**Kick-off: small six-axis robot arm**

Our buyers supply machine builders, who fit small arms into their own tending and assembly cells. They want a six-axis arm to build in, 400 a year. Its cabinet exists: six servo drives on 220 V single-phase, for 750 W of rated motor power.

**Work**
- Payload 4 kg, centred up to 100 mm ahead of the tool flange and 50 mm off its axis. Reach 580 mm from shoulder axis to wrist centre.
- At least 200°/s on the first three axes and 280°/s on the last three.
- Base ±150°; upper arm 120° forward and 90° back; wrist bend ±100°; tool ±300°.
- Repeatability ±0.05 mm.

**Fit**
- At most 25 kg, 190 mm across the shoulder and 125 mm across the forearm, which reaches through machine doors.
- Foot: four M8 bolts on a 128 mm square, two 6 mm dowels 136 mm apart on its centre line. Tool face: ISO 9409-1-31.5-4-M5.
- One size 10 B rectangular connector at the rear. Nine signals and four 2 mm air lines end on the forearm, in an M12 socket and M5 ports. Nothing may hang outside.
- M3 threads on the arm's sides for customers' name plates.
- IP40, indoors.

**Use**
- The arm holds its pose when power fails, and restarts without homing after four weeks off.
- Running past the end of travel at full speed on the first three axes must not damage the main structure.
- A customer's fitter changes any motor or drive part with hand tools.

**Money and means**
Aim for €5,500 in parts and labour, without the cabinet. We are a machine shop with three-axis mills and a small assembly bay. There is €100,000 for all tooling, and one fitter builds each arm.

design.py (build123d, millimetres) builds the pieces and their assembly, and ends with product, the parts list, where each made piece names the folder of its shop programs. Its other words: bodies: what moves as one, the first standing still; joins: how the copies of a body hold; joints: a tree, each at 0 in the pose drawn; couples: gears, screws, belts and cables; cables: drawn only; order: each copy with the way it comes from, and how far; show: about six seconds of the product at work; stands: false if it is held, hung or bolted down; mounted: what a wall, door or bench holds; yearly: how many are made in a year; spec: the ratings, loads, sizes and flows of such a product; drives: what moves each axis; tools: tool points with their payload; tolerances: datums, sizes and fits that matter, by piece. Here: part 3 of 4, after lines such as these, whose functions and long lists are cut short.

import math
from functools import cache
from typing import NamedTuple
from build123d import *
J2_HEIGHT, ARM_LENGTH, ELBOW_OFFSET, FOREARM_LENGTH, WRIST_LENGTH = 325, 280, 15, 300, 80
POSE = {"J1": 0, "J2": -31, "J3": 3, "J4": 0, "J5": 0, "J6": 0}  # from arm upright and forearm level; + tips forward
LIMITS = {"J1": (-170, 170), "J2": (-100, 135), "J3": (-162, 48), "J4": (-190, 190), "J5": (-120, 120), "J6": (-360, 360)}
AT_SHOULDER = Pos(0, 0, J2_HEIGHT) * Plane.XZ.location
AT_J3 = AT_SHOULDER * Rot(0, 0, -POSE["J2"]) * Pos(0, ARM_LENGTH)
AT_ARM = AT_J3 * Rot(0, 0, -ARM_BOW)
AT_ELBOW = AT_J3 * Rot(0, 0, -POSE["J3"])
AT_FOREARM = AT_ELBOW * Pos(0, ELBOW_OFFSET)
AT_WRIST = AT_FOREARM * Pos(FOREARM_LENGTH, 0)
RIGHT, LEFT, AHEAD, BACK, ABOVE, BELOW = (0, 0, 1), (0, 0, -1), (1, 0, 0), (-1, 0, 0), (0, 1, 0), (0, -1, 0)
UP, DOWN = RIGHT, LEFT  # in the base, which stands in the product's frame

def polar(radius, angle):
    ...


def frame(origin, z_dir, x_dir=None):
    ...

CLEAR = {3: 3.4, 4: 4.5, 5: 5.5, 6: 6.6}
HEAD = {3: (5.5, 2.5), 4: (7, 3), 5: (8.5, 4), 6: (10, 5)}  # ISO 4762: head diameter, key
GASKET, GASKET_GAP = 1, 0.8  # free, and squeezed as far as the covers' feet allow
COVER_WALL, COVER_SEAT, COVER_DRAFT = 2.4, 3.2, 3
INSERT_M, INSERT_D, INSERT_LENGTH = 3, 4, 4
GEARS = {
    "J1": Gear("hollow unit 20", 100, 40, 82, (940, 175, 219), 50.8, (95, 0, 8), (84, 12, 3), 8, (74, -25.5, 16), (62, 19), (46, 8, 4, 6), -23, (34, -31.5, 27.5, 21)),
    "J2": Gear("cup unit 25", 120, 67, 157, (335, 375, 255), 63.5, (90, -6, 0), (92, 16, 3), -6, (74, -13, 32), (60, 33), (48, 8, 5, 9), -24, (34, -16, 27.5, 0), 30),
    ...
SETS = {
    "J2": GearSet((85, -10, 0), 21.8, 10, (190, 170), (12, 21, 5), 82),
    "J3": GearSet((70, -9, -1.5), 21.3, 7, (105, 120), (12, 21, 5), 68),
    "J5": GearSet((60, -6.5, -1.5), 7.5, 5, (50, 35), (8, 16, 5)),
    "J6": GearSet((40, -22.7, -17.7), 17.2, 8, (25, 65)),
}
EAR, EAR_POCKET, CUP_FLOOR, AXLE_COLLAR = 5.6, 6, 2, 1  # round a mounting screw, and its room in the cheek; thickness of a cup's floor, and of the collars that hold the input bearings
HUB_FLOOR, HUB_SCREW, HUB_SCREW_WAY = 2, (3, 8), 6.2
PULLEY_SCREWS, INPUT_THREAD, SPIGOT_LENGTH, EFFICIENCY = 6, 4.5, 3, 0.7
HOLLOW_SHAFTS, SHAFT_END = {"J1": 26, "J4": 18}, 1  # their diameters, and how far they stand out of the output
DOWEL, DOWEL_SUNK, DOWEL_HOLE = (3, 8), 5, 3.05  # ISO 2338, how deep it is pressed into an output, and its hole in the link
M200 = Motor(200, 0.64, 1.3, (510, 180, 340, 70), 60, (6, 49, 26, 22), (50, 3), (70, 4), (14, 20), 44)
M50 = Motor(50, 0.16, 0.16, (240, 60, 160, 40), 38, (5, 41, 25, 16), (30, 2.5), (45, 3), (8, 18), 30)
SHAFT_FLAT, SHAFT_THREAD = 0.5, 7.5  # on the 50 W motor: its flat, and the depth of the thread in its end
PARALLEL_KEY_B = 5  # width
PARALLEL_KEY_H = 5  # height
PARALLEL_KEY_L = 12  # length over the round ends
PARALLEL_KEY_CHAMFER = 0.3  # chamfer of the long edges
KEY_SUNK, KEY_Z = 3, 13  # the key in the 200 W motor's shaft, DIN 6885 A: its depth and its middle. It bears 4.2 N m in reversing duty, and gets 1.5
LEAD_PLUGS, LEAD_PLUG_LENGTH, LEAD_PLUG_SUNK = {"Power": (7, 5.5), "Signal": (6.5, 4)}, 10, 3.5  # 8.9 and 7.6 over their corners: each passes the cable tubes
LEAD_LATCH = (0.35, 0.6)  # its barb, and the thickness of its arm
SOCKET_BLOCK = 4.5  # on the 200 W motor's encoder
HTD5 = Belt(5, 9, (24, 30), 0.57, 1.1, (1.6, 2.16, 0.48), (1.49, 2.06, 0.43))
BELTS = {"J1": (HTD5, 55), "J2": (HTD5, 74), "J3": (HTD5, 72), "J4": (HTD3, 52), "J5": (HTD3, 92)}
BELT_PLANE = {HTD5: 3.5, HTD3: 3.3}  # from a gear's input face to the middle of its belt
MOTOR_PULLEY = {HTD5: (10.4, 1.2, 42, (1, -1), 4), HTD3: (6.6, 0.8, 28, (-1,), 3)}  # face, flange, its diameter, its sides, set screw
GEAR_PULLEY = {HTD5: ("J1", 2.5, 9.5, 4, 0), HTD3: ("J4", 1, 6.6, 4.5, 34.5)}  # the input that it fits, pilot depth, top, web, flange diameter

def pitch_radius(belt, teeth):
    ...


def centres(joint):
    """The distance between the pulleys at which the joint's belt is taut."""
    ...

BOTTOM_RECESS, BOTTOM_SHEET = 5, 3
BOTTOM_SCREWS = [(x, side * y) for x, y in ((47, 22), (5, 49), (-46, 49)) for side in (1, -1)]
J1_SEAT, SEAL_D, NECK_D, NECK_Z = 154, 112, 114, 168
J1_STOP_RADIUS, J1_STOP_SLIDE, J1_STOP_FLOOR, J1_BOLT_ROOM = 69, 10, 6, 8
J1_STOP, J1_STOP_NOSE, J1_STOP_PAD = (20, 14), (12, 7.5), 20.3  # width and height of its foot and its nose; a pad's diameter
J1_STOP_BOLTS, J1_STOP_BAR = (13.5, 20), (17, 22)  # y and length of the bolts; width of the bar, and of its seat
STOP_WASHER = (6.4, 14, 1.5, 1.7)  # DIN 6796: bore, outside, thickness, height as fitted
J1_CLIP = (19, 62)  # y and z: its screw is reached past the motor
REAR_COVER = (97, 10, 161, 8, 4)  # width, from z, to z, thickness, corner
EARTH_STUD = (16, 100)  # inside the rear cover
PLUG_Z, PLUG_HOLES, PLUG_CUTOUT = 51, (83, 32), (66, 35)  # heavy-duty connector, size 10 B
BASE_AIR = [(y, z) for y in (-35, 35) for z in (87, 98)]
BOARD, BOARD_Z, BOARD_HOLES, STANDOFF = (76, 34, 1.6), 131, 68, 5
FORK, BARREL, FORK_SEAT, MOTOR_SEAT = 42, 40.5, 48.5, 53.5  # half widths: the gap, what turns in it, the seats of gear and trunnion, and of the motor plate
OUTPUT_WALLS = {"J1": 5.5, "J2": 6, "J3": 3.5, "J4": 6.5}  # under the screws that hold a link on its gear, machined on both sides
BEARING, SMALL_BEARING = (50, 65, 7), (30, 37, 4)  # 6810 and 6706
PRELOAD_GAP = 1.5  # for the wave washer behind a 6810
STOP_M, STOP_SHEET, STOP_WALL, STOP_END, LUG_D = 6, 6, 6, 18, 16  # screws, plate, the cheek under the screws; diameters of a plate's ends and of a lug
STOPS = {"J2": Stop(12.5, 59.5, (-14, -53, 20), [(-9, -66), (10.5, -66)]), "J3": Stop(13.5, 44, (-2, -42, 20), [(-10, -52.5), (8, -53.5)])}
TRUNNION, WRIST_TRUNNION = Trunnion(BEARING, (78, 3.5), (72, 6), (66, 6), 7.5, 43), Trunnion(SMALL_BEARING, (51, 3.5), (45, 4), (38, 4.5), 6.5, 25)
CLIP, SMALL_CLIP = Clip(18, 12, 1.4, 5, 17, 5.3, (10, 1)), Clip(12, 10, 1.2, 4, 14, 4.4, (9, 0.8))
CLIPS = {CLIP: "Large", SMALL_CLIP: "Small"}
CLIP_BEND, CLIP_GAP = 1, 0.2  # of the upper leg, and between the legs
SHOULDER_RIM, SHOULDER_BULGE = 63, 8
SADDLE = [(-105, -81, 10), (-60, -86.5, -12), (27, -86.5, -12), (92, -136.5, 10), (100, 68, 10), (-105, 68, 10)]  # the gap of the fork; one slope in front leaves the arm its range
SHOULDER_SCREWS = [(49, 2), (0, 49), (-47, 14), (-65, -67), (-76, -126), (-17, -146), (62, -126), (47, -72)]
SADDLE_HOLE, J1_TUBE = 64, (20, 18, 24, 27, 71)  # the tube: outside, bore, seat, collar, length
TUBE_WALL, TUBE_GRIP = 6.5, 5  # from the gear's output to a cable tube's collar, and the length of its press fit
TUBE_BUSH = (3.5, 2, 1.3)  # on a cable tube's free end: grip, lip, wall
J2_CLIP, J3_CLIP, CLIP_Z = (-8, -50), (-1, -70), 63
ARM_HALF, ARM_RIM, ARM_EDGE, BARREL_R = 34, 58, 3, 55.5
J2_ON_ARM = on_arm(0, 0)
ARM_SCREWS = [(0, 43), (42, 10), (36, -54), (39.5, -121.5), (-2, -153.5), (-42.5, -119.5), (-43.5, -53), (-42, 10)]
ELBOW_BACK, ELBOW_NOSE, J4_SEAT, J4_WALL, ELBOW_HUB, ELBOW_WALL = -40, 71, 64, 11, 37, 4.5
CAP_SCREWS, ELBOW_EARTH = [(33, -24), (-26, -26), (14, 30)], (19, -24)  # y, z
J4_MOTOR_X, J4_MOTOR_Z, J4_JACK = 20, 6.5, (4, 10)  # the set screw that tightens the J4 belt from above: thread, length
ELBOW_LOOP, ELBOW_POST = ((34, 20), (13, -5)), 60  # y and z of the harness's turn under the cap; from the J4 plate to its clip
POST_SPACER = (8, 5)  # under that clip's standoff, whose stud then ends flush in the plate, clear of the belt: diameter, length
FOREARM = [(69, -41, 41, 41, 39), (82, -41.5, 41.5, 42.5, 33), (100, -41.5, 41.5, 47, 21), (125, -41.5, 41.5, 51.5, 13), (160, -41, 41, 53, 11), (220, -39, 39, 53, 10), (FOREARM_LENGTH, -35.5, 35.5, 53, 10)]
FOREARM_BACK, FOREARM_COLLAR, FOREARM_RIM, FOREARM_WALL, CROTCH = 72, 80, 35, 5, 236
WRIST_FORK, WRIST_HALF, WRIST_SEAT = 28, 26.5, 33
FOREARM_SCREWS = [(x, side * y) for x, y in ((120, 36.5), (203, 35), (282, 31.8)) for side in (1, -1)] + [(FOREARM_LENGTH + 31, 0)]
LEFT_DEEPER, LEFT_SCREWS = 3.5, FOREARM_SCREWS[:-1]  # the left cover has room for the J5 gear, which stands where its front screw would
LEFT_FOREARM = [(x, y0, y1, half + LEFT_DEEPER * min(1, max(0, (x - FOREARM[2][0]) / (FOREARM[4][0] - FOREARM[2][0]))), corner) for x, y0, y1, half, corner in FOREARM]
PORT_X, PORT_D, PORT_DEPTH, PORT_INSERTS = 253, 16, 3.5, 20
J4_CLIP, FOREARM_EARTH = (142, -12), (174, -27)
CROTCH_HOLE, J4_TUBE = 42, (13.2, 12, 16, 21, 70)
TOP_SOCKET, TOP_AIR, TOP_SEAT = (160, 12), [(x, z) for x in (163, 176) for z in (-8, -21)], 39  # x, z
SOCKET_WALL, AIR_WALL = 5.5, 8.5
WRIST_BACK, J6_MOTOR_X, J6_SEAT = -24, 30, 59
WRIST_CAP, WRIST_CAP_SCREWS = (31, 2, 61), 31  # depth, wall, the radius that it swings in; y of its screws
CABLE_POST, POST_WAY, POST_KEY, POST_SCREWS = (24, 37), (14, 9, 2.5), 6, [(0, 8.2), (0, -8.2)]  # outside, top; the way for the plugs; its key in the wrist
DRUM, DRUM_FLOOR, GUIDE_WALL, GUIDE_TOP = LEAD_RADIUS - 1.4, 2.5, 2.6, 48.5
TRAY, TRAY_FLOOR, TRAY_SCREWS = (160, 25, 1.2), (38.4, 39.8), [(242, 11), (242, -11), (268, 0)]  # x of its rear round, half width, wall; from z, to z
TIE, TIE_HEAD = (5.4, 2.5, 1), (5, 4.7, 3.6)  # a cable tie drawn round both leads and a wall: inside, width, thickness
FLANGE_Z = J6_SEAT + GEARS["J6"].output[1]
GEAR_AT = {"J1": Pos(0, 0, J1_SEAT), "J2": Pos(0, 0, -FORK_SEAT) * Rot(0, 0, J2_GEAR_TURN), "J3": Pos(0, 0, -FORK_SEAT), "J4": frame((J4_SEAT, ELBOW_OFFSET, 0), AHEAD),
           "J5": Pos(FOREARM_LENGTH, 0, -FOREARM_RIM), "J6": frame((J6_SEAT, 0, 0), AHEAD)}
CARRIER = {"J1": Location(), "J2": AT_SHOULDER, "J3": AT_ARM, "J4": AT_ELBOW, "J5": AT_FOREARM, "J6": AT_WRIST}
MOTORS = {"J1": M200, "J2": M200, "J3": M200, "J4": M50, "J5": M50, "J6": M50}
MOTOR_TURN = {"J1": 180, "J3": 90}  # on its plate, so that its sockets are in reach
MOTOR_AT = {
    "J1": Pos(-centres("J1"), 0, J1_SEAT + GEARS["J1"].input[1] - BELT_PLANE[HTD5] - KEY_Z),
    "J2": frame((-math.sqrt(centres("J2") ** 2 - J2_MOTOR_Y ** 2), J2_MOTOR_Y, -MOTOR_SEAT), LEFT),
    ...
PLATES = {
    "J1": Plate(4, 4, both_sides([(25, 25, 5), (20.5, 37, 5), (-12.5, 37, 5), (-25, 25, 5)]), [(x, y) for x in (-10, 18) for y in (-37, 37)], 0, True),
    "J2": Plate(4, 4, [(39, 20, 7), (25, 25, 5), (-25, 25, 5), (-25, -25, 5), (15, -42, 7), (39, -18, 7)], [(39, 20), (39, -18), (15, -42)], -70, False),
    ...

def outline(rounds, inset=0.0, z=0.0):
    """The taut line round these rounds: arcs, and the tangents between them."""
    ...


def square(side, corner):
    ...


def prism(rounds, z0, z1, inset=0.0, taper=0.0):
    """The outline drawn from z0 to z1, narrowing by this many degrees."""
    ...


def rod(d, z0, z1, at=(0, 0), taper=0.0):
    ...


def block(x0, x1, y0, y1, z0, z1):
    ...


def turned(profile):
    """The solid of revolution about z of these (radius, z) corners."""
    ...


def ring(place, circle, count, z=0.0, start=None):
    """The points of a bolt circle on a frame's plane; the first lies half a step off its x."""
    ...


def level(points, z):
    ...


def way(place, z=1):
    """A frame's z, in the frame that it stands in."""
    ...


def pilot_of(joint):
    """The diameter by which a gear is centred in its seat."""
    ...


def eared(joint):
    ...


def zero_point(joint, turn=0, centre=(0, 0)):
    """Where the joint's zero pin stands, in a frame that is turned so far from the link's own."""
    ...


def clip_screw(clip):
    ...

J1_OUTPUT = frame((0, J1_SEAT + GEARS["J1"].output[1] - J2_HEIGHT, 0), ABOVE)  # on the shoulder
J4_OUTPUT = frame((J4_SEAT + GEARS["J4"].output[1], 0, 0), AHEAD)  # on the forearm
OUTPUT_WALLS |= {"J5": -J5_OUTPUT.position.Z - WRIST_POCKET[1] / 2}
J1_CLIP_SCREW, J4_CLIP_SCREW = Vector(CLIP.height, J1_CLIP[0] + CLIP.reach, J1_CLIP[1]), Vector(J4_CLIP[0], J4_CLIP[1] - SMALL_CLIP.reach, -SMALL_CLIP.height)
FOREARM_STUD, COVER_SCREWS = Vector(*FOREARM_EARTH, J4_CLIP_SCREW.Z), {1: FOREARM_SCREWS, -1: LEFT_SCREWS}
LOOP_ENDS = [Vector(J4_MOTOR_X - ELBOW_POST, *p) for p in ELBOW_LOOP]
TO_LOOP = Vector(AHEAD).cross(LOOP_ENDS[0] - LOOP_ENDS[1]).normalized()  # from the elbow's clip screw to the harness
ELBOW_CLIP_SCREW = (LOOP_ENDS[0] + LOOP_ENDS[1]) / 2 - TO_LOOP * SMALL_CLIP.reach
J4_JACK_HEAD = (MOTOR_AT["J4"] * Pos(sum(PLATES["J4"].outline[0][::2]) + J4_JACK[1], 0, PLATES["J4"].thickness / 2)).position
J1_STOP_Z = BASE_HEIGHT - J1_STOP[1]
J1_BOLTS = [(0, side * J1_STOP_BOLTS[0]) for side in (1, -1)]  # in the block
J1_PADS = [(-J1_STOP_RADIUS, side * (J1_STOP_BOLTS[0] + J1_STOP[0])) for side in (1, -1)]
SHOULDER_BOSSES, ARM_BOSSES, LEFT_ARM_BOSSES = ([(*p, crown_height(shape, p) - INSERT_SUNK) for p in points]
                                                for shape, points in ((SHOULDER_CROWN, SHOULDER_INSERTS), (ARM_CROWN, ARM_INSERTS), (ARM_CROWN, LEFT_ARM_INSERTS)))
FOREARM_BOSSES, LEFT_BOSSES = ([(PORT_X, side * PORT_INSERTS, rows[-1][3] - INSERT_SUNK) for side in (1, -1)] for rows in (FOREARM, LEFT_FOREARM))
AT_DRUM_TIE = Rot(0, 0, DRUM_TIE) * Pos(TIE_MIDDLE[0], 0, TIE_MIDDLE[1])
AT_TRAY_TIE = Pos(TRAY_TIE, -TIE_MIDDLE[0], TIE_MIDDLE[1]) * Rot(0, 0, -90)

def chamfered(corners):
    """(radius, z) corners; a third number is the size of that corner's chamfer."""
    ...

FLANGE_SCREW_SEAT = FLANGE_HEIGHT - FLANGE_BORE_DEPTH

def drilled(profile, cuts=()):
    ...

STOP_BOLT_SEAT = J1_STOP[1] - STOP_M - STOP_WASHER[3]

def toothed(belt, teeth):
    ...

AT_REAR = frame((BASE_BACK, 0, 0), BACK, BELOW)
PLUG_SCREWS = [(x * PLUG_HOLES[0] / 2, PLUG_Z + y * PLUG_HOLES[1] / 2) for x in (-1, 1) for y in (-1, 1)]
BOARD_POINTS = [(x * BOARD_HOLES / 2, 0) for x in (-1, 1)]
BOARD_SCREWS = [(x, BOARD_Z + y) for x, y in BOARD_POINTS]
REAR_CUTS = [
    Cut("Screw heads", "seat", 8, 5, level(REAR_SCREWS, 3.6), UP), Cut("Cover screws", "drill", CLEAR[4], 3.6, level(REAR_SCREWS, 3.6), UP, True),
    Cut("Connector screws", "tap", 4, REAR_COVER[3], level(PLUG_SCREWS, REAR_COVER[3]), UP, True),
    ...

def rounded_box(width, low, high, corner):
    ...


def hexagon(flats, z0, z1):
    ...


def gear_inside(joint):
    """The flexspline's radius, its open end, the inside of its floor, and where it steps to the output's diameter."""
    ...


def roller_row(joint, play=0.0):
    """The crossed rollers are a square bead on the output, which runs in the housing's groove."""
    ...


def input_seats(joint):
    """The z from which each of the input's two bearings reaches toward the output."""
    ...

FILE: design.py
@cache
def gear_case(joint):
    """All of a gear that stands still."""
    gear = GEARS[joint]
    (cup, mouth, _, step), (body, back, front), (flange, low, high) = gear_inside(joint), gear.body, gear.flange
    holes, m = [(p.X, p.Y) for p in ring(Location(), *gear.bolts[:2])], gear.bolts[2]
    cap = SETS[joint].spline[0] + (3 if eared(joint) else -3) if joint in SETS and joint in BELTS else body
    pilot, wall = pilot_of(joint) / 2, FORK_SEAT - FORK
    neck = [(pilot, high), (pilot, wall, 0.5), (body / 2, wall)] if pilot > body / 2 else [(body / 2, high)]
    with BuildPart() as case:
        add(turned(chamfered([(0, back), (cap / 2, back, 0.3), (cap / 2, low), (flange / 2, low, 0.3), (flange / 2, high, 0.3), *neck, (body / 2, front, 0.5), (0, front)])))
        if eared(joint):
            add([rod(EAR, low, high, p) for p in holes])
        if joint == "J6":  # the flange that takes the motor, and a way for the zero pin
            face = J6_MOTOR_X - J6_SEAT
            add(prism(square(M50.side, 4), face, SETS[joint].spline[1]))
            add([rod(M50.pilot[0], face, face + 3), *(rod(3, face, face + 6, (p.X, p.Y)) for p in ring(Location(), M50.bolts[0], 4)), rod(5, low, high, zero_point(joint))], mode=Mode.SUBTRACT)
        add([rod(gear.input[0] + 0.6, -40, mouth), rod(2 * cup + 0.6, mouth - 0.3, step + 0.3), rod(gear.output[0] + 0.6, step - 0.3, 40)], mode=Mode.SUBTRACT)
        if joint in SETS:
            add(roller_row(joint, 0.1), mode=Mode.SUBTRACT)
        add([rod(CLEAR[m], low, high, p) for p in holes], mode=Mode.SUBTRACT)
        if gear.heads < high:
            add([rod(HEAD[m][0] + 0.4, back, gear.heads, p) for p in holes], mode=Mode.SUBTRACT)
    return case.part


def ahead_of_spline(joint):
    """The room of a housing that the gear maker builds in front of a set's circular spline."""
    (spline, _, front), body = SETS[joint].spline, GEARS[joint].body[0]
    return [rod(120, 0, 40), *[rod(max(spline, body), front, 1)] * (front < 0)]


def gear_housing(joint):
    with BuildPart() as housing:
        add(gear_case(joint))
        if joint in SETS:
            add(rod(130, -40, 0).cut(*ahead_of_spline(joint)), mode=Mode.SUBTRACT)
    return housing.part


def gear_spline(joint):
    with BuildPart() as spline:
        add(gear_case(joint))
        add(rod(*SETS[joint].spline), mode=Mode.INTERSECT)
    return spline.part


def gear_cap(joint):
    with BuildPart() as cap:
        add(gear_case(joint))
        add([rod(*SETS[joint].spline), *ahead_of_spline(joint)], mode=Mode.SUBTRACT)
    return cap.part


def gear_output(joint):
    gear = GEARS[joint]
    (cup, mouth, disc, step), (d, face), (circle, count, m, depth) = gear_inside(joint), gear.output, gear.output_bolts
    bore = HOLLOW_SHAFTS[joint] / 2 + 0.3 if joint in HOLLOW_SHAFTS else HUB_SCREW_WAY / 2 * (joint not in BELTS)
    end = [(gear.spigot / 2 - 0.01, face), (gear.spigot / 2 - 0.01, face + SPIGOT_LENGTH, 0.5), (0, face + SPIGOT_LENGTH)] if gear.spigot else [(bore, face)]
    with BuildPart() as output:
        add(turned(chamfered([(bore, disc), (cup - 0.6, disc), (cup - 0.6, mouth), (cup, mouth), (cup, step), (d / 2, step), (d / 2, face, 0.3), *end])))
        if joint in SETS:
            add(roller_row(joint))
        if joint in SETS and joint in BELTS:  # the axle, with a shoulder and a nut that hold the inner rings
            axle, near = SETS[joint].bearing[0], input_seats(joint)[0]
            add([rod(axle, near, disc), rod(axle + 2.2, disc - AXLE_COLLAR, disc), rod(axle + 2.2, near - AXLE_COLLAR, near)])
        add([*(rod(m, face - depth, face, (p.X, p.Y)) for p in ring(Location(), circle, count)), rod(DOWEL[0], face - DOWEL_SUNK, face, (gear.dowel, 0))], mode=Mode.SUBTRACT)
    return output.part


J6_SHAFT_END = J6_MOTOR_X + M50.shaft[1] - J6_SEAT


def gear_input(joint):
    gear = GEARS[joint]
    (cup, mouth, disc, _), (d, face, circle, bore) = gear_inside(joint), gear.input
    with BuildPart() as shaft:
        add([rod(d, face, mouth), rod(2 * cup - 1.8, mouth, SETS[joint].spline[2] - 0.3 if joint in SETS else mouth + 7)])  # the wave generator
        if joint in HOLLOW_SHAFTS:
            add(rod(HOLLOW_SHAFTS[joint], mouth, gear.output[1] + SHAFT_END))
            add(rod(bore, face, 40), mode=Mode.SUBTRACT)
        elif joint in BELTS:  # a hub over both bearings, with a shoulder between their outer rings
            (_, outside, width), (near, far) = SETS[joint].bearing, input_seats(joint)
            add(rod(outside + 4, mouth, far + width))
            add([rod(outside, face, near + width), rod(outside - 2.2, near, far), rod(outside, far, disc)], mode=Mode.SUBTRACT)
        else:  # a hub whose floor lies on the motor shaft's end
            add(rod(d, mouth, J6_SHAFT_END + HUB_FLOOR))
            add([rod(bore, face, J6_SHAFT_END) - block(-bore, bore, bore / 2 - SHAFT_FLAT, bore, face, 0), rod(CLEAR[HUB_SCREW[0]], face, 0)], mode=Mode.SUBTRACT)
        if circle:
            add([rod(3, face, face + INPUT_THREAD, (p.X, p.Y)) for p in ring(Location(), circle, PULLEY_SCREWS)], mode=Mode.SUBTRACT)
    return shaft.part


def dowel():
    r, length = DOWEL[0] / 2, DOWEL[1]
    return drilled(chamfered([(0, 0), (r, 0, 0.3), (r, length, 0.3), (0, length)]))


@cache
def plug_room(kind):
    """A socket, whose mouth lies on z = 0: one cut corner keys the plug, and a notch takes its barb."""
    (x, y), (barb, _) = (size / 2 for size in LEAD_PLUGS[kind]), LEAD_LATCH
    with BuildPart() as room:
        with BuildSketch(Plane.XY.offset(-LEAD_PLUG_SUNK)):
            Polygon((-x, -y), (x, -y), (x, y - 1.5), (x - 1.5, y), (-x, y), align=None)
        extrude(amount=LEAD_PLUG_LENGTH)
        with BuildSketch(Plane.XZ):
            Polygon((-x, -LEAD_PLUG_SUNK), (-x, 1.5 - LEAD_PLUG_SUNK), (-x - barb, 1.5 - LEAD_PLUG_SUNK), align=None)
        extrude(amount=y / 2, both=True)
    return room.part


def lead_plug(kind):
    """A slit frees its latch."""
    x, (barb, arm) = LEAD_PLUGS[kind][0] / 2, LEAD_LATCH
    with BuildPart() as plug:
        add(plug_room(kind))
        add(block(arm - x, arm + barb + 0.1 - x, -x, x, -LEAD_PLUG_SUNK, LEAD_PLUG_LENGTH - LEAD_PLUG_SUNK - 2), mode=Mode.SUBTRACT)
    return plug.part


def motor_sockets(motor):
    """The mouths of the sockets for power with brake, and for the encoder. On the 50 W motor they lie flush in its side, where the wrist has its J5 axis."""
    if motor is M50:
        return {kind: frame((motor.side / 2, 0, z - J6_MOTOR_X), AHEAD) for kind, z in zip(LEAD_PLUGS, (2.7, -3.5))}
    return {kind: frame((motor.encoder / 2 + 4, y, -sum(motor.lengths[1:3]) - SOCKET_BLOCK), DOWN, ABOVE) for kind, y in zip(LEAD_PLUGS, (4.5, -4.5))}


def motor_case(motor, z0, z1):
    """A length of the square case, with its corners grooved for the screws."""
    (circle, m), far = motor.bolts, motor.side
    with BuildPart() as case:
        add(prism(square(motor.side, 4), z0, z1))
        for k in range(4):
            add(Rot(0, 0, 45 + 90 * k) * prism([(circle / 2, 0, HEAD[m][0] / 2 + 0.6), (far, 0, far / 4)], z0, z1), mode=Mode.SUBTRACT)
    return case.part


@cache
def motor_stator(motor):
    flange, stator = motor.lengths[:2]
    with BuildPart() as case:
        add([prism(square(motor.side, 4 + (motor.side > 40)), 0, -flange), motor_case(motor, -flange, -stator), rod(motor.pilot[0], 0, motor.pilot[1])])
        add([rod(motor.shaft[0] + 0.4, -stator, 5), rod(motor.side / 2 + 0.8, 4 - stator, -flange - 2)], mode=Mode.SUBTRACT)
        add([rod(CLEAR[motor.bolts[1]], -flange, 0, (p.X, p.Y)) for p in ring(Location(), motor.bolts[0], 4)], mode=Mode.SUBTRACT)
        if motor is M50:
            add([at * plug_room(kind) for kind, at in motor_sockets(motor).items()], mode=Mode.SUBTRACT)
    return case.part


def make_parallel_key_key():
    with BuildPart() as key:
        with BuildSketch():
            SlotOverall(PARALLEL_KEY_L, PARALLEL_KEY_B)
        extrude(amount=PARALLEL_KEY_H)
        chamfer(key.faces().sort_by(Axis.Z)[0].edges() + key.faces().sort_by(Axis.Z)[-1].edges(), PARALLEL_KEY_CHAMFER)
    return key.part


KEY_AT = frame((M200.shaft[0] / 2 - KEY_SUNK, 0, KEY_Z), AHEAD, UP)
KEYWAY = [(side * (PARALLEL_KEY_L - PARALLEL_KEY_B) / 2, 0, PARALLEL_KEY_B / 2) for side in (1, -1)]


@cache
def motor_rotor(motor):
    (flange, stator, brake, _), (d, length) = motor.lengths, motor.shaft
    with BuildPart() as rotor:
        add([rod(d, -stator - brake - 5, length), rod(motor.side / 2, 4.5 - stator, -flange - 2.5), rod(0.6 * motor.side, -stator - 6, -stator - 3)])  # shaft, magnets, brake disc
        add(KEY_AT * prism(KEYWAY, 0, KEY_SUNK) if motor is M200 else block(d / 2 - SHAFT_FLAT, d, -d, d, motor.pilot[1] + 1, length), mode=Mode.SUBTRACT)
        if motor is M50:
            add(rod(HUB_SCREW[0], length - SHAFT_THREAD, length), mode=Mode.SUBTRACT)
    return rotor.part


@cache
def motor_brake(motor):
    _, stator, brake, _ = motor.lengths
    with BuildPart() as case:
        add(motor_case(motor, -stator, -stator - brake))
        add([rod(motor.shaft[0] + 0.4, -stator - brake, -stator), rod(0.6 * motor.side + 0.8, -stator - 6.3, -stator - 2.7)], mode=Mode.SUBTRACT)
    return case.part


@cache
def motor_encoder(motor):
    front, back, r = -sum(motor.lengths[1:3]), -sum(motor.lengths[1:]), motor.encoder / 2
    with BuildPart() as cap:
        add(turned(chamfered([(0, back), (r, back, 1.5), (r, front), (0, front)])))
        if motor is M200:
            add(block(r - 4, motor.side / 2, -9.5, 9.5, front - SOCKET_BLOCK, front))
            add([at * plug_room(kind) for kind, at in motor_sockets(motor).items()], mode=Mode.SUBTRACT)
        add(rod(motor.shaft[0] + 0.4, front - 5.5, front), mode=Mode.SUBTRACT)
    return cap.part


def set_screws(belt):
    """In a motor pulley: the radii of their tips, on the key or flat and on the round shaft; and their length."""
    radius = (M200 if belt is HTD5 else M50).shaft[0] / 2
    return radius + (PARALLEL_KEY_H - KEY_SUNK if belt is HTD5 else -SHAFT_FLAT), radius, 2 * MOTOR_PULLEY[belt][4] - 2


@cache
def motor_pulley(belt):
    """Its belt runs on z = 0."""
    (face, flange, flange_d, sides, m), (key, radius, _) = MOTOR_PULLEY[belt], set_screws(belt)
    with BuildPart() as pulley:
        add(prism(toothed(belt, belt.teeth[0]), -face / 2, face / 2))
        add([rod(flange_d, side * face / 2, side * (face / 2 + flange)) for side in sides])
        add([rod(2 * radius, -20, 20), *(frame((0, 0, 0), out) * rod(m, 0, 30) for out in (AHEAD, ABOVE))], mode=Mode.SUBTRACT)
        if belt is HTD5:
            add(block(0, key + 0.3, -PARALLEL_KEY_B / 2, PARALLEL_KEY_B / 2, -20, 20), mode=Mode.SUBTRACT)
    return pulley.part


def on_belt(joint, s, out=0.0):
    """The point s along the belt and this far outside its cords; the motor's pulley lies at the origin, the gear's on +x."""
    belt, span = BELTS[joint][0], centres(joint)
    r1, r2 = (pitch_radius(belt, n) for n in belt.teeth)
    a = math.asin((r1 - r2) / span)
    run, wrap = span * math.cos(a), r2 * (math.pi - 2 * a)
    if s < run:
        return Vector((r1 + out) * math.sin(a) + s * math.cos(a), (r1 + out) * math.cos(a) - s * math.sin(a))
    if s < run + wrap:
        return Vector(span, 0) + Vector(*polar(r2 + out, 90 - math.degrees(a + (s - run) / r2)))
    s -= run + wrap
    if s < run:
        return Vector(span + (r2 + out) * math.sin(a) - s * math.cos(a), -(r2 + out) * math.cos(a) - s * math.sin(a))
    return Vector(*polar(r1 + out, math.degrees(a - (s - run) / r1) - 90))


def timing_belt(joint):
    belt, teeth = BELTS[joint]
    (radius, height, root), land, edges = belt.tooth, 0.02 - belt.cord, []
    centre, fillet = Vector(0, land - height + radius), Vector(math.sqrt((radius + root) ** 2 - (height - radius - root) ** 2), land - root)
    touch = centre + (fillet - centre).normalized() * radius
    flank = [touch, fillet + ((touch - fillet).normalized() + Vector(0, 1)).normalized() * root, Vector(fillet.X, land)]
    form = [*((-p.X, p.Y) for p in reversed(flank)), (0, land - height), *((p.X, p.Y) for p in flank)]  # root radius, tooth, root radius
    rows = [[on_belt(joint, (k + 0.5) * belt.pitch + s, out) for s, out in form] for k in range(teeth)]
    for row, following in zip(rows, rows[1:] + rows[:1]):
        edges += [*(Edge.make_three_point_arc(*row[k:k + 3]) for k in (0, 2, 4)), Edge.make_line(row[-1], following[0])]
    back = outline([(x, 0, pitch_radius(belt, n) + belt.back) for x, n in zip((0, centres(joint)), belt.teeth)])
    with BuildPart() as loop:
        extrude(Face(back, [Wire(edges)]).moved(Pos(0, 0, -belt.width / 2)), amount=belt.width, dir=UP)
    return loop.part


def bearing_ring(bearing, outer):
    """The row of balls is a bead on the inner ring that runs in the outer ring's groove."""
    bore, outside, width = bearing
    middle, ball = (bore + outside) / 4, 0.28 * (outside - bore)
    lands = (middle - 0.3 * ball, middle + 0.3 * ball)
    r0, r1 = (lands[1], outside / 2) if outer else (bore / 2, lands[0])
    with BuildPart() as race:
        with BuildSketch(Plane.XZ):
            Polygon(*chamfered([(r0, 0, 0.3), (r1, 0, 0.3), (r1, width, 0.3), (r0, width, 0.3)]), align=None)
            with Locations((middle, width / 2)):
                Circle(ball / 2 + 0.04 * outer, mode=Mode.SUBTRACT if outer else Mode.ADD)
        revolve(axis=Axis.Z)
    return race.part


def wave_washer():
    """Six waves, drawn as fitted, 0.1 into both faces that it presses on."""
    strip = 0.5
    crests = [(30 * k, PRELOAD_GAP + 0.1 - strip if k % 2 else -0.1) for k in range(12)]
    rims = [Edge.make_spline([Vector(*polar(d / 2, angle + half), z if not half else (PRELOAD_GAP - strip) / 2) for angle, z in crests for half in (0, 15)], periodic=True) for d in (BEARING[1] - 4.4, BEARING[1] - 0.6)]
    return Solid.extrude(Face.make_surface_from_curves(*rims), (0, 0, strip))


def tube_bush(tube):
    """It is pushed over the tube's free end, which lies on z = 0, and gives it a round mouth."""
    (outside, bore), (grip, lip, wall) = (size / 2 for size in tube[:2]), TUBE_BUSH
    with BuildPart() as bush:
        add(drilled([(bore, 0), (bore, -lip), (outside + wall, -lip), (outside + wall, grip), (outside - 0.02, grip), (outside - 0.02, 0)]))
        fillet(bush.faces().sort_by(Axis.Z)[0].inner_wires()[0].edges(), wall)
    return bush.part


def earth_tag():
    with BuildPart() as tag:
        add([prism([(0, 0, 4), (0, -9, 2)], 0, 0.8), frame((0, -7, 1.8), BELOW) * rod(3.6, 0, 6)])
        add(rod(CLEAR[4], -1, 2), mode=Mode.SUBTRACT)
    return tag.part


def v_ring():
    """J1's dust seal: it is stretched over the gear's flange, and its lip is drawn 0.3 into the shoulder, on which it runs."""
    bore, outside, height = GEARS["J1"].flange[0] / 2 - 1, SEAL_D / 2, NECK_Z - J1_SEAT + 0.3
    return drilled([(bore, 0), (outside - 1, 0), (outside - 1, 7), (outside - 4, 7.5), (outside, height - 1.5), (outside, height), (outside - 2, height), (bore, 7.5)])


def stop_washer():
    bore, outside, thickness, height = STOP_WASHER
    return drilled([(bore / 2, height - thickness), (outside / 2 - 1, 0), (outside / 2, 0), (outside / 2, thickness), (bore / 2 + 1, height), (bore / 2, height)])


def cable_tie():
    """Its loop lies about the y axis, its head toward -x."""
    (inside, width, strap), (long, wide, high) = TIE, TIE_HEAD
    with BuildPart() as tie:
        Box(inside + 2 * strap, width, inside + 2 * strap)
        fillet(tie.edges().filter_by(Axis.Y), strap)
        with Locations((-(inside + high) / 2, 0)):
            Box(high, wide, long)
        Box(inside, wide, inside, mode=Mode.SUBTRACT)
    return tie.part


def stop_pad():
    """It is squeezed into an end of the J1 stop's slot, and bonded to its floor."""
    return drilled(chamfered([(0, 0), (J1_STOP_PAD / 2, 0, 0.8), (J1_STOP_PAD / 2, J1_STOP[1] - 1, 0.8), (0, J1_STOP[1] - 1)]))


def hole_plug(d, length, rib):
    """Two soft ribs, this much larger than the hole on each side, grip it."""
    r, step = d / 2 - 0.2, length / 5
    ribs = [corner for k in (4, 2) for corner in ((r, -(k + 0.6) * step), (d / 2 + rib, -k * step), (r, (0.3 - k) * step))]
    return drilled(chamfered([(0, 0), (r - 1.5, 0), (r - 1.5, -length), (r, -length), *ribs, (r, 0), (r + 2.4, 0), (r + 2.4, 1.2, 0.6), (0, 1.2)]))


def wave_lock_washer():
    return drilled([(2.15, 0), (4.5, 0), (4.5, 0.5), (2.15, 0.5)])


def insert():
    return drilled([(INSERT_M / 2, 0), (INSERT_M / 2, -INSERT_LENGTH), (INSERT_D / 2, -INSERT_LENGTH), (INSERT_D / 2, 0)])


def cable_clip(clip):
    """Its loop lies above the origin, its legs point to +x."""
    radius, bend, leg, end = (clip.d + clip.band) / 2, CLIP_BEND + clip.band / 2, 1.5 * clip.band + CLIP_GAP, clip.reach + clip.width / 2
    fall = math.degrees(math.asin((clip.height - leg - bend) / (radius + bend)))
    knee = polar(radius + bend, fall)[0]
    with BuildPart() as band:
        with BuildLine(Plane.XZ) as path:
            Line((end, clip.band / 2), (0, clip.band / 2))
            CenterArc((0, clip.height), radius, -90, -270 - fall)
            CenterArc((knee, leg + bend), bend, 180 - fall, 90 + fall)
            Line((knee, leg), (end, leg))
        with BuildSketch(Plane((end, 0, clip.band / 2), ABOVE, BACK)):
            Rectangle(clip.width, clip.band)
        sweep(path=path.line)
        with Locations((clip.reach, 0)):
            Cylinder(clip.hole / 2, 10, mode=Mode.SUBTRACT)
        fillet(band.edges().filter_by(Axis.Z).group_by(Axis.X)[-1], 0.4 * clip.width)
    return band.part


def washer(m, outside, thickness):
    bore = m + 0.3
    return drilled([(bore / 2, 0), (outside / 2, 0), (outside / 2, thickness), (bore / 2, thickness)])


NIPPLE = 7.5  # from its seat to the end of its barb


def air_nipple():
    """It is screwed into a port from inside, with thread sealant; the outer half of the thread takes the user's fitting."""
    with BuildPart() as nipple:
        add([rod(5, -4, 0), hexagon(7, 0, 3), turned([(0, 3), (0.7, 3), (0.7, 5.5), (0.9, 5.5), (0.65, NIPPLE), (0, NIPPLE)])])
        add(rod(0.9, -4, NIPPLE), mode=Mode.SUBTRACT)
    return nipple.part


TOOL_SOCKET_BACK = frame((0, 0, -5), DOWN)


def tool_socket():
    with BuildPart() as socket:
        add([rod(12, TOOL_SOCKET_BACK.position.Z, 0), hexagon(16, 0, 4), rod(14, 4, 15)])
        chamfer(socket.faces().sort_by(Axis.Z)[-1].edges(), 1)
        add([rod(9, 10, 15), TOOL_SOCKET_BACK * plug_room("Signal")], mode=Mode.SUBTRACT)
    return socket.part


def standoff(m, length, stud, depth):
    with BuildPart() as post:
        add([hexagon(HEAD[m][0], 0, length), rod(m, -stud, 0)])
        add(rod(m, length - depth, length), mode=Mode.SUBTRACT)
    return post.part


STANDOFFS = {"Standoff": (3, STANDOFF, 3.5, 4.3), "Clip standoff": (SMALL_CLIP.thread, ELBOW_POST - POST_SPACER[1], POST_SPACER[1] + PLATES["J4"].thickness, 9)}  # thread, length, stud, depth of its hole
PLUG_FLANGE, PLUG_HEIGHT, PLUG_INSERT = 4, 27, 6


def connector_housing():
    with BuildPart() as housing:
        add([prism(rounded_box(93, -21.7, 21.7, 4), 0, PLUG_FLANGE), prism(rounded_box(73, -21.5, 21.5, 4), PLUG_FLANGE, PLUG_HEIGHT)])
        add([prism(rounded_box(64, -17, 17, 3), 0, PLUG_INSERT), *(rod(CLEAR[4], 0, PLUG_FLANGE, (x, y - PLUG_Z)) for x, y in PLUG_SCREWS)], mode=Mode.SUBTRACT)
        add([frame((0, side * 24.5, 13), AHEAD) * rod(7, -37.5, 37.5) for side in (1, -1)])  # the pivots of the locking levers
        add([block(x - 1.5, x + 1.5, side * 24.5 - 3, side * 24.5 + 3, 13, 34) for x in (-36, 36) for side in (1, -1)])
        add([block(-36, 36, side * 26 - 1.5, side * 26 + 1.5, 26, 34) for side in (1, -1)])
    return housing.part


def connector_cap():
    with BuildPart() as cap:
        add([prism(rounded_box(73, -21.4, 21.4, 4), PLUG_HEIGHT, 38), prism(rounded_box(68, -17, 17, 4), 38, 46, taper=6)])
        add(prism(rounded_box(62, -13, 13, 3), PLUG_HEIGHT, 43), mode=Mode.SUBTRACT)
    return cap.part


# ================================================================ where every copy lies
CHAIN = ["base", "shoulder", "upper arm", "elbow", "forearm", "wrist", "flange"]
AT_FLANGE = AT_WRIST * frame((FLANGE_Z, 0, 0), AHEAD)
AT_BOARD = AT_REAR * Pos(0, BOARD_Z, -STANDOFF) * Rot(0, 180, 0)
AT_PLUG = AT_REAR * Pos(0, PLUG_Z, REAR_COVER[3])
FLIP = Rot(180, 0, 0)
OUTPUT_AT = {joint: CARRIER[joint] * at for joint, at in GEAR_AT.items()} | {"J2": AT_ARM * Pos(*J2_ON_ARM, -FORK_SEAT), "J3": AT_ELBOW * GEAR_AT["J3"]}
PLACES, BODIES, THREADED = {}, {name: [] for name in CHAIN}, {}


def place(name, body, *places):
    """Notes these copies of a piece on a body, and gives their names."""
    first = len(PLACES.setdefault(name, []))
    PLACES[name] += places
    names = [f"{name}-{first + k + 1}" for k in range(len(places))]
    BODIES.setdefault(body, []).extend(names)
    return names


def put(names, at, travel, toward=UP):
    """A step of the assembly: these copies come in from this direction of the frame."""
    return {"put": names, "from": [round(v, 6) for v in (Location((0, 0, 0), at.orientation) * Pos(toward)).position], "travel": travel}


def screws(name, size, body, link, points, out, standard=4762, travel=None):
    """Places a set of screws with their heads' seats at the points, and gives the step that drives them."""
    THREADED[name] = (standard, *size)
    return put(place(name, body, *(link * frame(p, out) for p in points)), link, travel or size[1] + 6, out)


def group(name, steps, at, travel, toward=UP):
    return [{"group": name, "steps": steps}, put(["@" + name], at, travel, toward)]


ORDER, JOINS, JOINTS, COUPLES, DRIVES, LEAD_ENDS = [], [], [], [], [], {}
SPEEDS = {"J1": 270, "J2": 240, "J3": 270, "J4": 324, "J5": 324, "J6": 480}
AXES = {"J1": Location(), "J2": AT_SHOULDER * FLIP, "J3": AT_J3 * FLIP, "J4": AT_FOREARM * frame((FOREARM_BACK, 0, 0), AHEAD), "J5": AT_WRIST * FLIP, "J6": AT_FLANGE}


def hinge(name, on, moves, at, **more):
    JOINTS.append({"name": name, "type": "hinge", "on": on, "moves": moves, "at": list(at.position), "axis": list(way(at)), **more})


def pressed(name, body, at, into, travel, toward=UP, join="press"):
    names = place(name, body, at)
    JOINS.append([names[0], into, join])
    return put(names, at, travel, toward)


def plugged(lead, kind, body, at, into):
    """A lead's plug in the socket at this frame."""
    LEAD_ENDS[lead] = body, at * Pos(0, 0, LEAD_PLUG_LENGTH - LEAD_PLUG_SUNK)
    return pressed(f"{kind} plug", body, at, into, LEAD_PLUG_SUNK + 1, join="snap")


def drive(joint):
    """Places a joint's gear, motor and belt. Gives the steps that fit its gear, and those that fit its motor."""
    k, gear, motor, link = int(joint[1]), GEARS[joint], MOTORS[joint], CARRIER[joint]
    fixed, moving, rotor, shaft = CHAIN[k - 1], CHAIN[k], f"{joint} rotor", f"{joint} input" if joint in BELTS else f"{joint} rotor"
    gear_at, motor_at, kind = link * GEAR_AT[joint], link * MOTOR_AT[joint], f"{motor.watts} W motor"
    case_at, input_at, rotor_at, outer, ratio = motor_at * Rot(0, 0, MOTOR_TURN.get(joint, 0)), gear_at, motor_at, UP if gear.flange[2] else DOWN, gear.ratio
    if joint in BELTS:  # both pulleys stand with their grooves on the belt's teeth
        belt, teeth = BELTS[joint]
        middle = (motor_at.inverse() * gear_at * Pos(0, 0, gear.input[1] - BELT_PLANE[belt])).position
        belt_at, ratio = motor_at * frame((0, 0, middle.Z), UP, (middle.X, middle.Y, 0)), ratio * belt.teeth[1] / belt.teeth[0]
        on_motor, on_gear = on_belt(joint, (teeth - 0.5) * belt.pitch), on_belt(joint, (int(centres(joint) / belt.pitch) + 3.5) * belt.pitch) - Vector(centres(joint), 0)
        rotor_at = belt_at * frame((0, 0, -middle.Z), UP, on_motor)
        input_at = frame(gear_at.position, way(gear_at), Plane(belt_at * frame((0, 0, 0), UP, on_gear)).x_dir)
    unit = [*place(f"{joint} gear housing", fixed, gear_at), *place(f"{joint} gear output", moving, OUTPUT_AT[joint]), *place(f"{joint} gear wave generator", shaft, input_at)]
    if joint in SETS:
        unit += [*place(f"{joint} gear circular spline", fixed, gear_at), *place(f"{joint} gear cap", fixed, gear_at)]
    if joint in SETS and joint in BELTS:
        for race, body in (("inner", moving), ("outer", shaft)):
            unit += place(f"{joint} gear input bearing {race} ring", body, *(gear_at * Pos(0, 0, z) for z in input_seats(joint)))
    pin = pressed("Output dowel", moving, OUTPUT_AT[joint] * Pos(gear.dowel, 0, gear.output[1] - DOWEL_SUNK), unit[1], DOWEL[1])
    if joint in SETS:  # the gear maker presses the dowel into the bare output, on an anvil in its cup, and then builds the unit round it
        pinned = [{"group": f"{joint} output", "steps": [{"put": [unit[1]]}, pin]}, {"put": [unit[0], f"@{joint} output", *unit[2:]]}]
    else:
        pinned = [{"put": unit}, pin]
    servo = [*place(f"{kind} stator", fixed, case_at), *place(f"{kind} rotor", rotor, rotor_at), *place(f"{kind} brake", fixed, case_at), *place(f"{kind} encoder", fixed, case_at)]
    plugs = [plugged(f"{joint} {lead.lower()}", lead, fixed, case_at * at, servo[0 if motor is M50 else 3]) for lead, at in motor_sockets(motor).items()]
    circle, m = motor.bolts
    motor_screws = screws(f"M{m} motor screw, thread lock", (m, 2 * m + 2), fixed, motor_at, ring(Location(), circle, 4, -motor.lengths[0]), DOWN)
    circle, count, m = gear.bolts
    gear_screws = screws(f"{joint} gear screw, thread lock", (m, 14 if joint in HOLLOW_SHAFTS else 12), fixed, gear_at, ring(Location(), circle, count, gear.heads), outer)
    hinge(joint, fixed, moving, AXES[joint], range=[limit - POSE[joint] for limit in LIMITS[joint]])
    hinge(shaft, fixed, shaft, Location(gear_at.position, AXES[joint].orientation))
    COUPLES.append({"follows": shaft, "drive": joint, "ratio": -gear.ratio, "between": [unit[2], unit[1]], "unit": True})
    DRIVES.append({"joint": joint, "by": servo[:2], "rated": round(min(gear.rated, motor.torque * ratio * EFFICIENCY), 1), "peak": gear.peak, "speed": SPEEDS[joint], "brake": True})
    if joint not in BELTS:
        hub_screw = screws("Wave generator screw, thread lock", HUB_SCREW, rotor, gear_at, [Vector(0, 0, J6_SHAFT_END + HUB_FLOOR)], UP, travel=30)
        return [*group(f"{joint} drive", [*pinned, put(servo, motor_at, 25, DOWN), motor_screws, hub_screw], gear_at, 120), gear_screws], plugs
    size, plate, web = "Large" if belt is HTD5 else "Small", PLATES[joint], GEAR_PULLEY[belt][3]
    wheel_at, pinion_at = input_at * Pos(0, 0, gear.input[1]) * FLIP, rotor_at * Pos(0, 0, middle.Z) * (FLIP if joint == "J5" else Location())
    wheel, pinion = place(f"{size} gear pulley", shaft, wheel_at), place(f"{size} motor pulley", rotor, pinion_at)
    wheel_screws = screws(f"{size} pulley screw, thread lock", (3, 8), shaft, wheel_at, ring(Location(), gear.input[2], PULLEY_SCREWS, web), UP, 4762 if belt is HTD5 else 7380)
    first, second, length = set_screws(belt)
    grubs = [screws(f"{size} pulley set screw, thread lock", (MOTOR_PULLEY[belt][4], length), rotor, pinion_at, [Vector(out) * (tip + length)], out, 4026) for tip, out in ((first, AHEAD), (second, ABOVE))]
    key = [put(place("Motor key", rotor, rotor_at * KEY_AT), rotor_at, 6, AHEAD)] if motor is M200 else []
    side = DOWN if plate.hangs else UP
    plate_screws = screws(f"M{plate.thread} motor plate screw, thread lock", (plate.thread, 2 * plate.thread + 2), fixed, motor_at, level(plate.slots, 0 if plate.hangs else plate.thickness), side, travel=130)
    loop = place(f"{joint} belt", fixed, belt_at)
    hinge(rotor, fixed, rotor, Location(motor_at.position, AXES[joint].orientation))
    COUPLES.append({"follows": rotor, "drive": shaft, "between": [pinion[0], wheel[0]], "belt": loop[0]})
    bench = [{"put": servo}, put(place(f"{joint} motor plate", fixed, motor_at), motor_at, 30), motor_screws, *key, put(pinion, motor_at, 30), *grubs]
    mounted, laid = [*group(f"{joint} motor", bench, motor_at, 140, side), plate_screws], {"put": loop, "in_place": "wound"}
    if joint == "J4":  # the belt hangs on the gear's pulley, the motor's pulley slides into it, and a set screw pushes the plate down
        fitted = [laid, *mounted, screws("Belt tension screw, thread lock", J4_JACK, fixed, link, [J4_JACK_HEAD], ABOVE, 4026)]
    else:  # the endless belt is laid over both pulleys
        fitted = [*mounted, laid]
    return [*group(f"{joint} gear", [*pinned, put(wheel, wheel_at, 10), wheel_screws], gear_at, 70, outer), gear_screws], [*fitted, *plugs]


def output_screws(joint, length, standard=4762):
    gear, wall = GEARS[joint], OUTPUT_WALLS.get(joint, FLANGE_SCREW_SEAT)
    circle, count, m, _ = gear.output_bolts
    return screws(f"{joint} output screw, thread lock", (m, length), CHAIN[int(joint[1])], OUTPUT_AT[joint], ring(Location(), circle, count, gear.output[1] + wall), UP, standard, 280)


def support(joint, name, trunnion, at):
    """The trunnion that carries the right side of a forked joint, with its bearing."""
    fixed, moving, seat = *CHAIN[int(joint[1]) - 1:][:2], at * Pos(0, 0, -trunnion.shoulder - trunnion.bearing[2])
    pin, rings = place(name, fixed, at), [*place(f"{name} bearing inner ring", fixed, seat), *place(f"{name} bearing outer ring", moving, seat)]
    JOINS.append([pin[0], rings[0], "press"])
    if trunnion is TRUNNION:  # the outer ring floats in its bore, and a wave washer preloads it
        washer = [put(place("Wave washer", moving, seat * Pos(0, 0, -PRELOAD_GAP)), at, 50)]
    else:  # the outer ring slides in its bore, and comes out with the trunnion
        washer = []
    return [*washer, *group(f"{joint} support", [{"put": pin}, put(rings, at, 10, DOWN)], at, 40),
            screws(f"{name} screw, thread lock", (3, 8), fixed, at, ring(Location(), *trunnion.bolts, trunnion.flange[1]), UP, 4762 if trunnion is TRUNNION else 7380)]


def fork_stops(joint, body, link):
    """A joint's stop plates, each laid against its cheek and screwed from outside."""
    steps = []
    for side in (1, -1):
        steps += [put(place(f"{joint} stop plate", body, link * Pos(0, 0, side * (FORK - STOP_SHEET / 2) - STOP_SHEET / 2)), link, 135, ABOVE),
                  screws("Stop screw, thread lock", (STOP_M, STOP_WALL + STOP_SHEET), body, link, level(STOPS[joint].screws, side * (FORK + STOP_WALL)), (0, 0, side))]
    return steps

def j1_stop():
    at, pads = Pos(-J1_STOP_RADIUS, 0, J1_STOP_Z), place("J1 stop pad", "base", *(Pos(*p, J1_STOP_Z) for p in J1_PADS))
    JOINS.extend([pad, "Base-1", "glue"] for pad in pads)
    return [put(place("J1 stop block", "base", at), HOME, 20), put(place("J1 stop bar", "base", at * Pos(0, 0, -J1_STOP_FLOOR - STOP_SHEET)), HOME, 10, DOWN),
            put(place("J1 stop washer", "base", *(at * Pos(*p, STOP_BOLT_SEAT) for p in J1_BOLTS)), HOME, 20),
            screws("J1 stop bolt, thread lock", (STOP_M, J1_STOP_BOLTS[1]), "base", at, level(J1_BOLTS, J1_STOP[1] - STOP_M), UP, travel=30), put(pads, HOME, 20)]


def cable_post():
    post, brass = place("Cable post", "wrist", AT_WRIST), place("Post insert", "wrist", *(AT_WRIST * Pos(*p, CABLE_POST[1]) for p in POST_SCREWS))
    JOINS.extend([copy, post[0], "press"] for copy in brass)
    return group("cable post", [{"put": post}, put(brass, AT_WRIST, 8)], AT_WRIST, 40)


def cable_guide():
    """The drum and the tray of the J6 leads, each with the tie that grips them."""
    drum, tray = place("Cable drum", "wrist", AT_WRIST), place("Cable tray", "forearm", AT_FOREARM)
    ties = [*place("Cable tie", "wrist", AT_WRIST * AT_DRUM_TIE), *place("Cable tie", "forearm", AT_FOREARM * AT_TRAY_TIE * Rot(0, -90, 0))]
    JOINS.extend([tie, guide, "tie"] for tie, guide in zip(ties, drum + tray))
    return [put(tray, AT_FOREARM, 20), screws("Tray screw", (3, 10), "forearm", AT_FOREARM, level(TRAY_SCREWS, TRAY_FLOOR[1]), UP),
            put(drum, AT_WRIST, 20), screws("Drum screw, locking patch", (3, 6), "wrist", AT_WRIST, level(POST_SCREWS, CABLE_POST[1] + DRUM_FLOOR), UP),
            *({"put": [tie], "in_place": "tied"} for tie in ties)]


def clipped(body, at, clip=CLIP):
    """A clip whose screw stands at this frame's origin, and whose loop lies toward its +x."""
    size, legs = CLIPS[clip], 2 * clip.band + CLIP_GAP
    return [put(place(f"{size} cable clip", body, at * Pos(clip.reach, 0) * Rot(0, 0, 180)), at, 15), put(place(f"{size} clip washer", body, at * Pos(0, 0, legs)), at, 10),
            screws(f"{size} clip screw", (clip.thread, 2 * clip.thread), body, at, [Vector(0, 0, legs + clip.washer[1])], UP)]


def earthed(body, at):
    """A link's earth stud at this frame's origin, on bare metal. The tag points to its -y."""
    LEAD_ENDS[f"{body} earth"] = body, at * frame((0, -13, 1.8), BELOW)
    return [put(place("Earth tag", body, at), at, 10), put(place("Earth washer", body, at * Pos(0, 0, 0.8)), at, 10), screws("Earth screw", (4, 8), body, at, [Vector(0, 0, 1.3)], UP)]


def covered(body, link, side, name, gasket_name, face, points, m, inserts, port=0):
    """A link's cover on one side, with gasket, screws and inserts. port: the z of its face, if it has a port."""
    out, rim = (0, 0, side), face + GASKET_GAP
    moulding, brass = place(name, body, link), place("Cover insert", body, *(link * frame((x, y, side * z), out) for x, y, z in inserts))
    JOINS.extend([copy, moulding[0], "press"] for copy in brass)  # the knurled inserts are melted in
    bench = [{"put": moulding}, put(brass, link, 8, out)]
    if port:
        bench.append(pressed("Port plug", body, link * frame((PORT_X, 0, side * (port - PORT_DEPTH)), out), moulding[0], 10))
    return [put(place(gasket_name, body, link * Pos(0, 0, side * (rim - GASKET_GAP / 2) - GASKET / 2)), link, 60, out), *group(f"{moulding[0]} with inserts", bench, link, 40, out),
            screws(f"M{m} cover screw, locking patch", (m, 2 * m + 4), body, link, level(points, side * (rim + COVER_SEAT)), out)]


def covers(body, link, kind, *sizes):
    """Both covers of a link, where one mirrors the other."""
    return [step for side, hand in ((1, "Right"), (-1, "Left")) for step in covered(body, link, side, f"{hand} {kind} cover", f"{kind.capitalize()} gasket", *sizes)]


GEAR_STEPS, MOTOR_STEPS = ({joint: steps[k] for joint, steps in both.items()} for both in [{joint: drive(joint) for joint in GEARS}] for k in (0, 1))
HOME, AT_BOTTOM = Location(), Pos(0, 0, BOTTOM_RECESS - BOTTOM_SHEET)
AT_POST = AT_ELBOW * frame(ELBOW_CLIP_SCREW + Vector(ELBOW_POST, 0, 0), BACK)
AT_SOCKET = AT_FOREARM * frame((TOP_SOCKET[0], TOP_SEAT, TOP_SOCKET[1]), ABOVE)
# The finished harness is drawn in from the base, one plug after the other, before the clips and covers close. Of it the order lists only the plugs
ORDER += [
    {"put": place("Base", "base", HOME)},
    *j1_stop(),
    *GEAR_STEPS["J1"], *MOTOR_STEPS["J1"],
    pressed("J1 dust seal", "base", Pos(0, 0, J1_SEAT), "J1 gear housing-1", 25),
    *group("shoulder", [{"put": place("Shoulder", "shoulder", AT_SHOULDER)}, pressed("J1 cable tube", "shoulder", AT_SHOULDER * J1_OUTPUT * Pos(0, 0, TUBE_WALL), "Shoulder-1", 150)], HOME, 80),
    output_screws("J1", 10),
    pressed("J1 tube bush", "shoulder", AT_SHOULDER * J1_OUTPUT * Pos(0, 0, TUBE_WALL - J1_TUBE[4]), "J1 cable tube-1", 10, DOWN),
    pressed("Saddle plug", "shoulder", AT_SHOULDER * frame((0, SADDLE[1][1] - SADDLE[1][2], 0), ABOVE), "Shoulder-1", 10),
    *fork_stops("J2", "shoulder", AT_SHOULDER),
    put(place("Upper arm", "upper arm", AT_ARM), AT_J3, 130, ABOVE), *GEAR_STEPS["J2"], output_screws("J2", 14),
    *support("J2", "Trunnion", TRUNNION, AT_SHOULDER * Pos(0, 0, FORK_SEAT)), *MOTOR_STEPS["J2"],
    *fork_stops("J3", "upper arm", AT_ARM),
    put(place("Elbow housing", "elbow", AT_ELBOW), AT_J3, 110, ABOVE), *GEAR_STEPS["J3"], output_screws("J3", 10),
    *support("J3", "Trunnion", TRUNNION, AT_ARM * Pos(0, 0, FORK_SEAT)), *MOTOR_STEPS["J3"],
    *GEAR_STEPS["J4"],
    *group("forearm", [{"put": place("Forearm", "forearm", AT_FOREARM)}, pressed("J4 cable tube", "forearm", AT_FOREARM * J4_OUTPUT * Pos(0, 0, TUBE_WALL), "Forearm-1", 230)], AT_FOREARM, 75, AHEAD),
    output_screws("J4", 10),
    pressed("J4 tube bush", "forearm", AT_FOREARM * J4_OUTPUT * Pos(0, 0, TUBE_WALL - J4_TUBE[4]), "J4 cable tube-1", 70, DOWN), *MOTOR_STEPS["J4"],
    pressed("Fork plug", "forearm", AT_FOREARM * frame((CROTCH, 0, 0), AHEAD), "Forearm-1", 10),
    *group("wrist", [{"put": place("Wrist body", "wrist", AT_WRIST)}, put(place("Wrist cap", "wrist", AT_WRIST * frame((WRIST_BACK, 0, 0), BACK)), AT_WRIST, 10, BACK),
                     screws("Cap screw", (3, 8), "wrist", AT_WRIST, [Vector(WRIST_BACK - COVER_SEAT, side * WRIST_CAP_SCREWS, 0) for side in (1, -1)], BACK)], AT_WRIST, 90, AHEAD),
    *GEAR_STEPS["J5"], output_screws("J5", 8, 10642),
    *GEAR_STEPS["J6"], *MOTOR_STEPS["J6"], *cable_post(),  # J6 is plugged in through the open bearing bore
    *support("J5", "Wrist trunnion", WRIST_TRUNNION, AT_WRIST * Pos(0, 0, WRIST_SEAT)), *MOTOR_STEPS["J5"],
    put(place("Tool flange", "flange", AT_FLANGE), AT_FLANGE, 10), output_screws("J6", 6),
    {"put": place("Air nipple", "forearm", *(AT_FOREARM * frame((x, TOP_SEAT - AIR_WALL, z), BELOW) for x, z in TOP_AIR)),
     "path": [list(Vector(way(AT_FOREARM * frame((0, 0, 0), out))) * far) for out, far in ((BELOW, 6), (RIGHT, 70))]},
    put(place("Tool socket", "forearm", AT_SOCKET), AT_SOCKET, 10), plugged("tool", "Signal", "forearm", AT_SOCKET * TOOL_SOCKET_BACK, "Tool socket-1"),
    *clipped("base", frame(J1_CLIP_SCREW, BACK, BELOW)),
    *clipped("shoulder", AT_SHOULDER * frame(clip_screw(J2_CLIP), RIGHT, BACK)), *clipped("upper arm", AT_ARM * frame(clip_screw(J3_CLIP), RIGHT, BACK)),
    *group("clip standoff", [{"put": place("Clip standoff", "elbow", AT_POST * Pos(0, 0, POST_SPACER[1]))}, put(place("Standoff spacer", "elbow", AT_POST), AT_POST, 10, DOWN)], AT_POST, 70),
    *clipped("elbow", AT_ELBOW * frame(ELBOW_CLIP_SCREW, BACK, TO_LOOP), SMALL_CLIP), *earthed("elbow", AT_ELBOW * frame((ELBOW_BACK, *ELBOW_EARTH), BACK, RIGHT)),
    *clipped("forearm", AT_FOREARM * frame(J4_CLIP_SCREW, RIGHT, ABOVE), SMALL_CLIP), *earthed("forearm", AT_FOREARM * frame(FOREARM_STUD, RIGHT, (*polar(1, -125), 0))),
    *cable_guide(),
    *group("rear cover", [
        {"put": place("Rear cover", "base", AT_REAR)},
        put(place("Standoff", "base", *(AT_REAR * frame((*p, 0), DOWN) for p in BOARD_SCREWS)), AT_REAR, 8, DOWN),
        put(place("Battery board", "base", AT_BOARD), AT_BOARD, 10), screws("Board screw", (3, 5), "base", AT_BOARD, level(BOARD_POINTS, BOARD[2]), UP),
        *earthed("base", AT_REAR * frame((*EARTH_STUD, 0), DOWN, BACK)),
        put(place("Air nipple", "base", *(AT_REAR * frame((*p, 0), DOWN) for p in BASE_AIR)), AT_REAR, 8, DOWN),
        put([*place("Connector housing", "base", AT_PLUG), *place("Connector cap", "base", AT_PLUG)], AT_REAR, 10),
        screws("Connector screw", (4, 10), "base", AT_REAR, level(PLUG_SCREWS, REAR_COVER[3] + PLUG_FLANGE), UP)], AT_REAR, 30),
    screws("Rear cover screw", (4, 10), "base", AT_REAR, REAR_CUTS[0].points, UP),
    put(place("Bottom plate", "base", AT_BOTTOM), HOME, 10, DOWN), screws("Bottom plate screw", (3, 8), "base", AT_BOTTOM, level(BOTTOM_SCREWS, 0), DOWN, 7380),
    put(place("Elbow cap", "elbow", AT_ELBOW), AT_ELBOW, 50, BACK),
    screws("Cap screw", (3, 8), "elbow", AT_ELBOW, [Vector(ELBOW_BACK - COVER_SEAT, y, z) for y, z in CAP_SCREWS], BACK),
    *covers("shoulder", AT_SHOULDER, "shoulder", SHOULDER_RIM, SHOULDER_SCREWS, 4, SHOULDER_BOSSES),
    *covered("upper arm", AT_ARM, 1, "Right arm cover", "Arm gasket", ARM_RIM, ARM_SCREWS, 4, ARM_BOSSES),
    *covered("upper arm", AT_ARM, -1, "Left arm cover", "Arm gasket", ARM_RIM, ARM_SCREWS, 4, LEFT_ARM_BOSSES),
    *covered("forearm", AT_FOREARM, 1, "Forearm cover", "Forearm gasket", FOREARM_RIM, FOREARM_SCREWS, 3, FOREARM_BOSSES, FOREARM[-1][3]),
    *covered("forearm", AT_FOREARM, -1, "Left forearm cover", "Left forearm gasket", FOREARM_RIM, LEFT_SCREWS, 3, LEFT_BOSSES, LEFT_FOREARM[-1][3]),
]


# ================================================================ harness
LINKS = dict(zip(CHAIN, (HOME, AT_SHOULDER, AT_ARM, AT_ELBOW, AT_FOREARM, AT_WRIST)))
LOOP_RADIUS, SMALL_LOOP = 21, 13
POWER, SMALL_POWER, SIGNAL, AIR, EARTH = 4, 2.8, 2.6, 2, 2.2  # diameters of the leads
# The leads in their order round the bundle, with the last link that they reach in it. The tool's lead and the earth wire lie in its middle.
RING = {"J5 power": (SMALL_POWER, 4), "air 1": (AIR, 4), "J2 power": (POWER, 1), "J2 signal": (SIGNAL, 1), "J5 signal": (SIGNAL, 4), "air 2": (AIR, 4), "J4 power": (SMALL_POWER, 3),
        "J4 signal": (SIGNAL, 3), "J6 power": (SMALL_POWER, 4), "air 3": (AIR, 4), "J3 power": (POWER, 2), "J3 signal": (SIGNAL, 2), "J6 signal": (SIGNAL, 4), "air 4": (AIR, 4)}
CORE = {"tool": (-EARTH / 2, 0), "earth": (SIGNAL / 2, 0)}


def corners(body, *points, radius=None):
    return [(body, (LINKS[body] * Pos(p)).position, radius) for p in points]


# The corners of the bundle's middle line: up the J1 tube, round the J2 and J3 loops, round a turn under the elbow's cap, along the J4 tube.
# Each link has a clip (the wrist, the tie on its drum), and a lead passes it before it leaves for its plug, so no plug or tag follows a joint's motion.
# Between two clips the leads lie loose and greased, 170 to 325 long, and take one joint's twist. They fill 39 % of the J4 tube and 36 % of J1's.
# The bundle runs inside the J1 and J4 belts; to change one, it is unplugged and drawn back through the tube. The other belts come off under their covers.
SPINE = [
    *corners("base", (0, J1_CLIP[0], 20), (0, J1_CLIP[0], J1_CLIP[1] + 15), (0, 0, J1_CLIP[1] + 35), radius=LOOP_RADIUS),
    *corners("shoulder", (0, -119, 0), (3, -119, CLIP_Z), (J2_CLIP[0], J2_CLIP[1] - 22, CLIP_Z), (J2_CLIP[0], 0, CLIP_Z), radius=LOOP_RADIUS),
    *corners("upper arm", (*J2_ON_ARM, 6), (12, -170, 6), (12, -122, CLIP_Z), (J3_CLIP[0], J3_CLIP[1] - 16, CLIP_Z), (J3_CLIP[0], 0, CLIP_Z), radius=LOOP_RADIUS),
    *corners("elbow", (6, 10, 20), *(p - Vector(SMALL_CLIP.height, 0, 0) for p in LOOP_ENDS), (-2, ELBOW_OFFSET, 0), radius=SMALL_LOOP),
    *corners("forearm", (103, 0, 0), (J4_CLIP[0] - 12, J4_CLIP[1], 0), (J4_CLIP[0] + 10, J4_CLIP[1], 0), radius=LOOP_RADIUS),
]
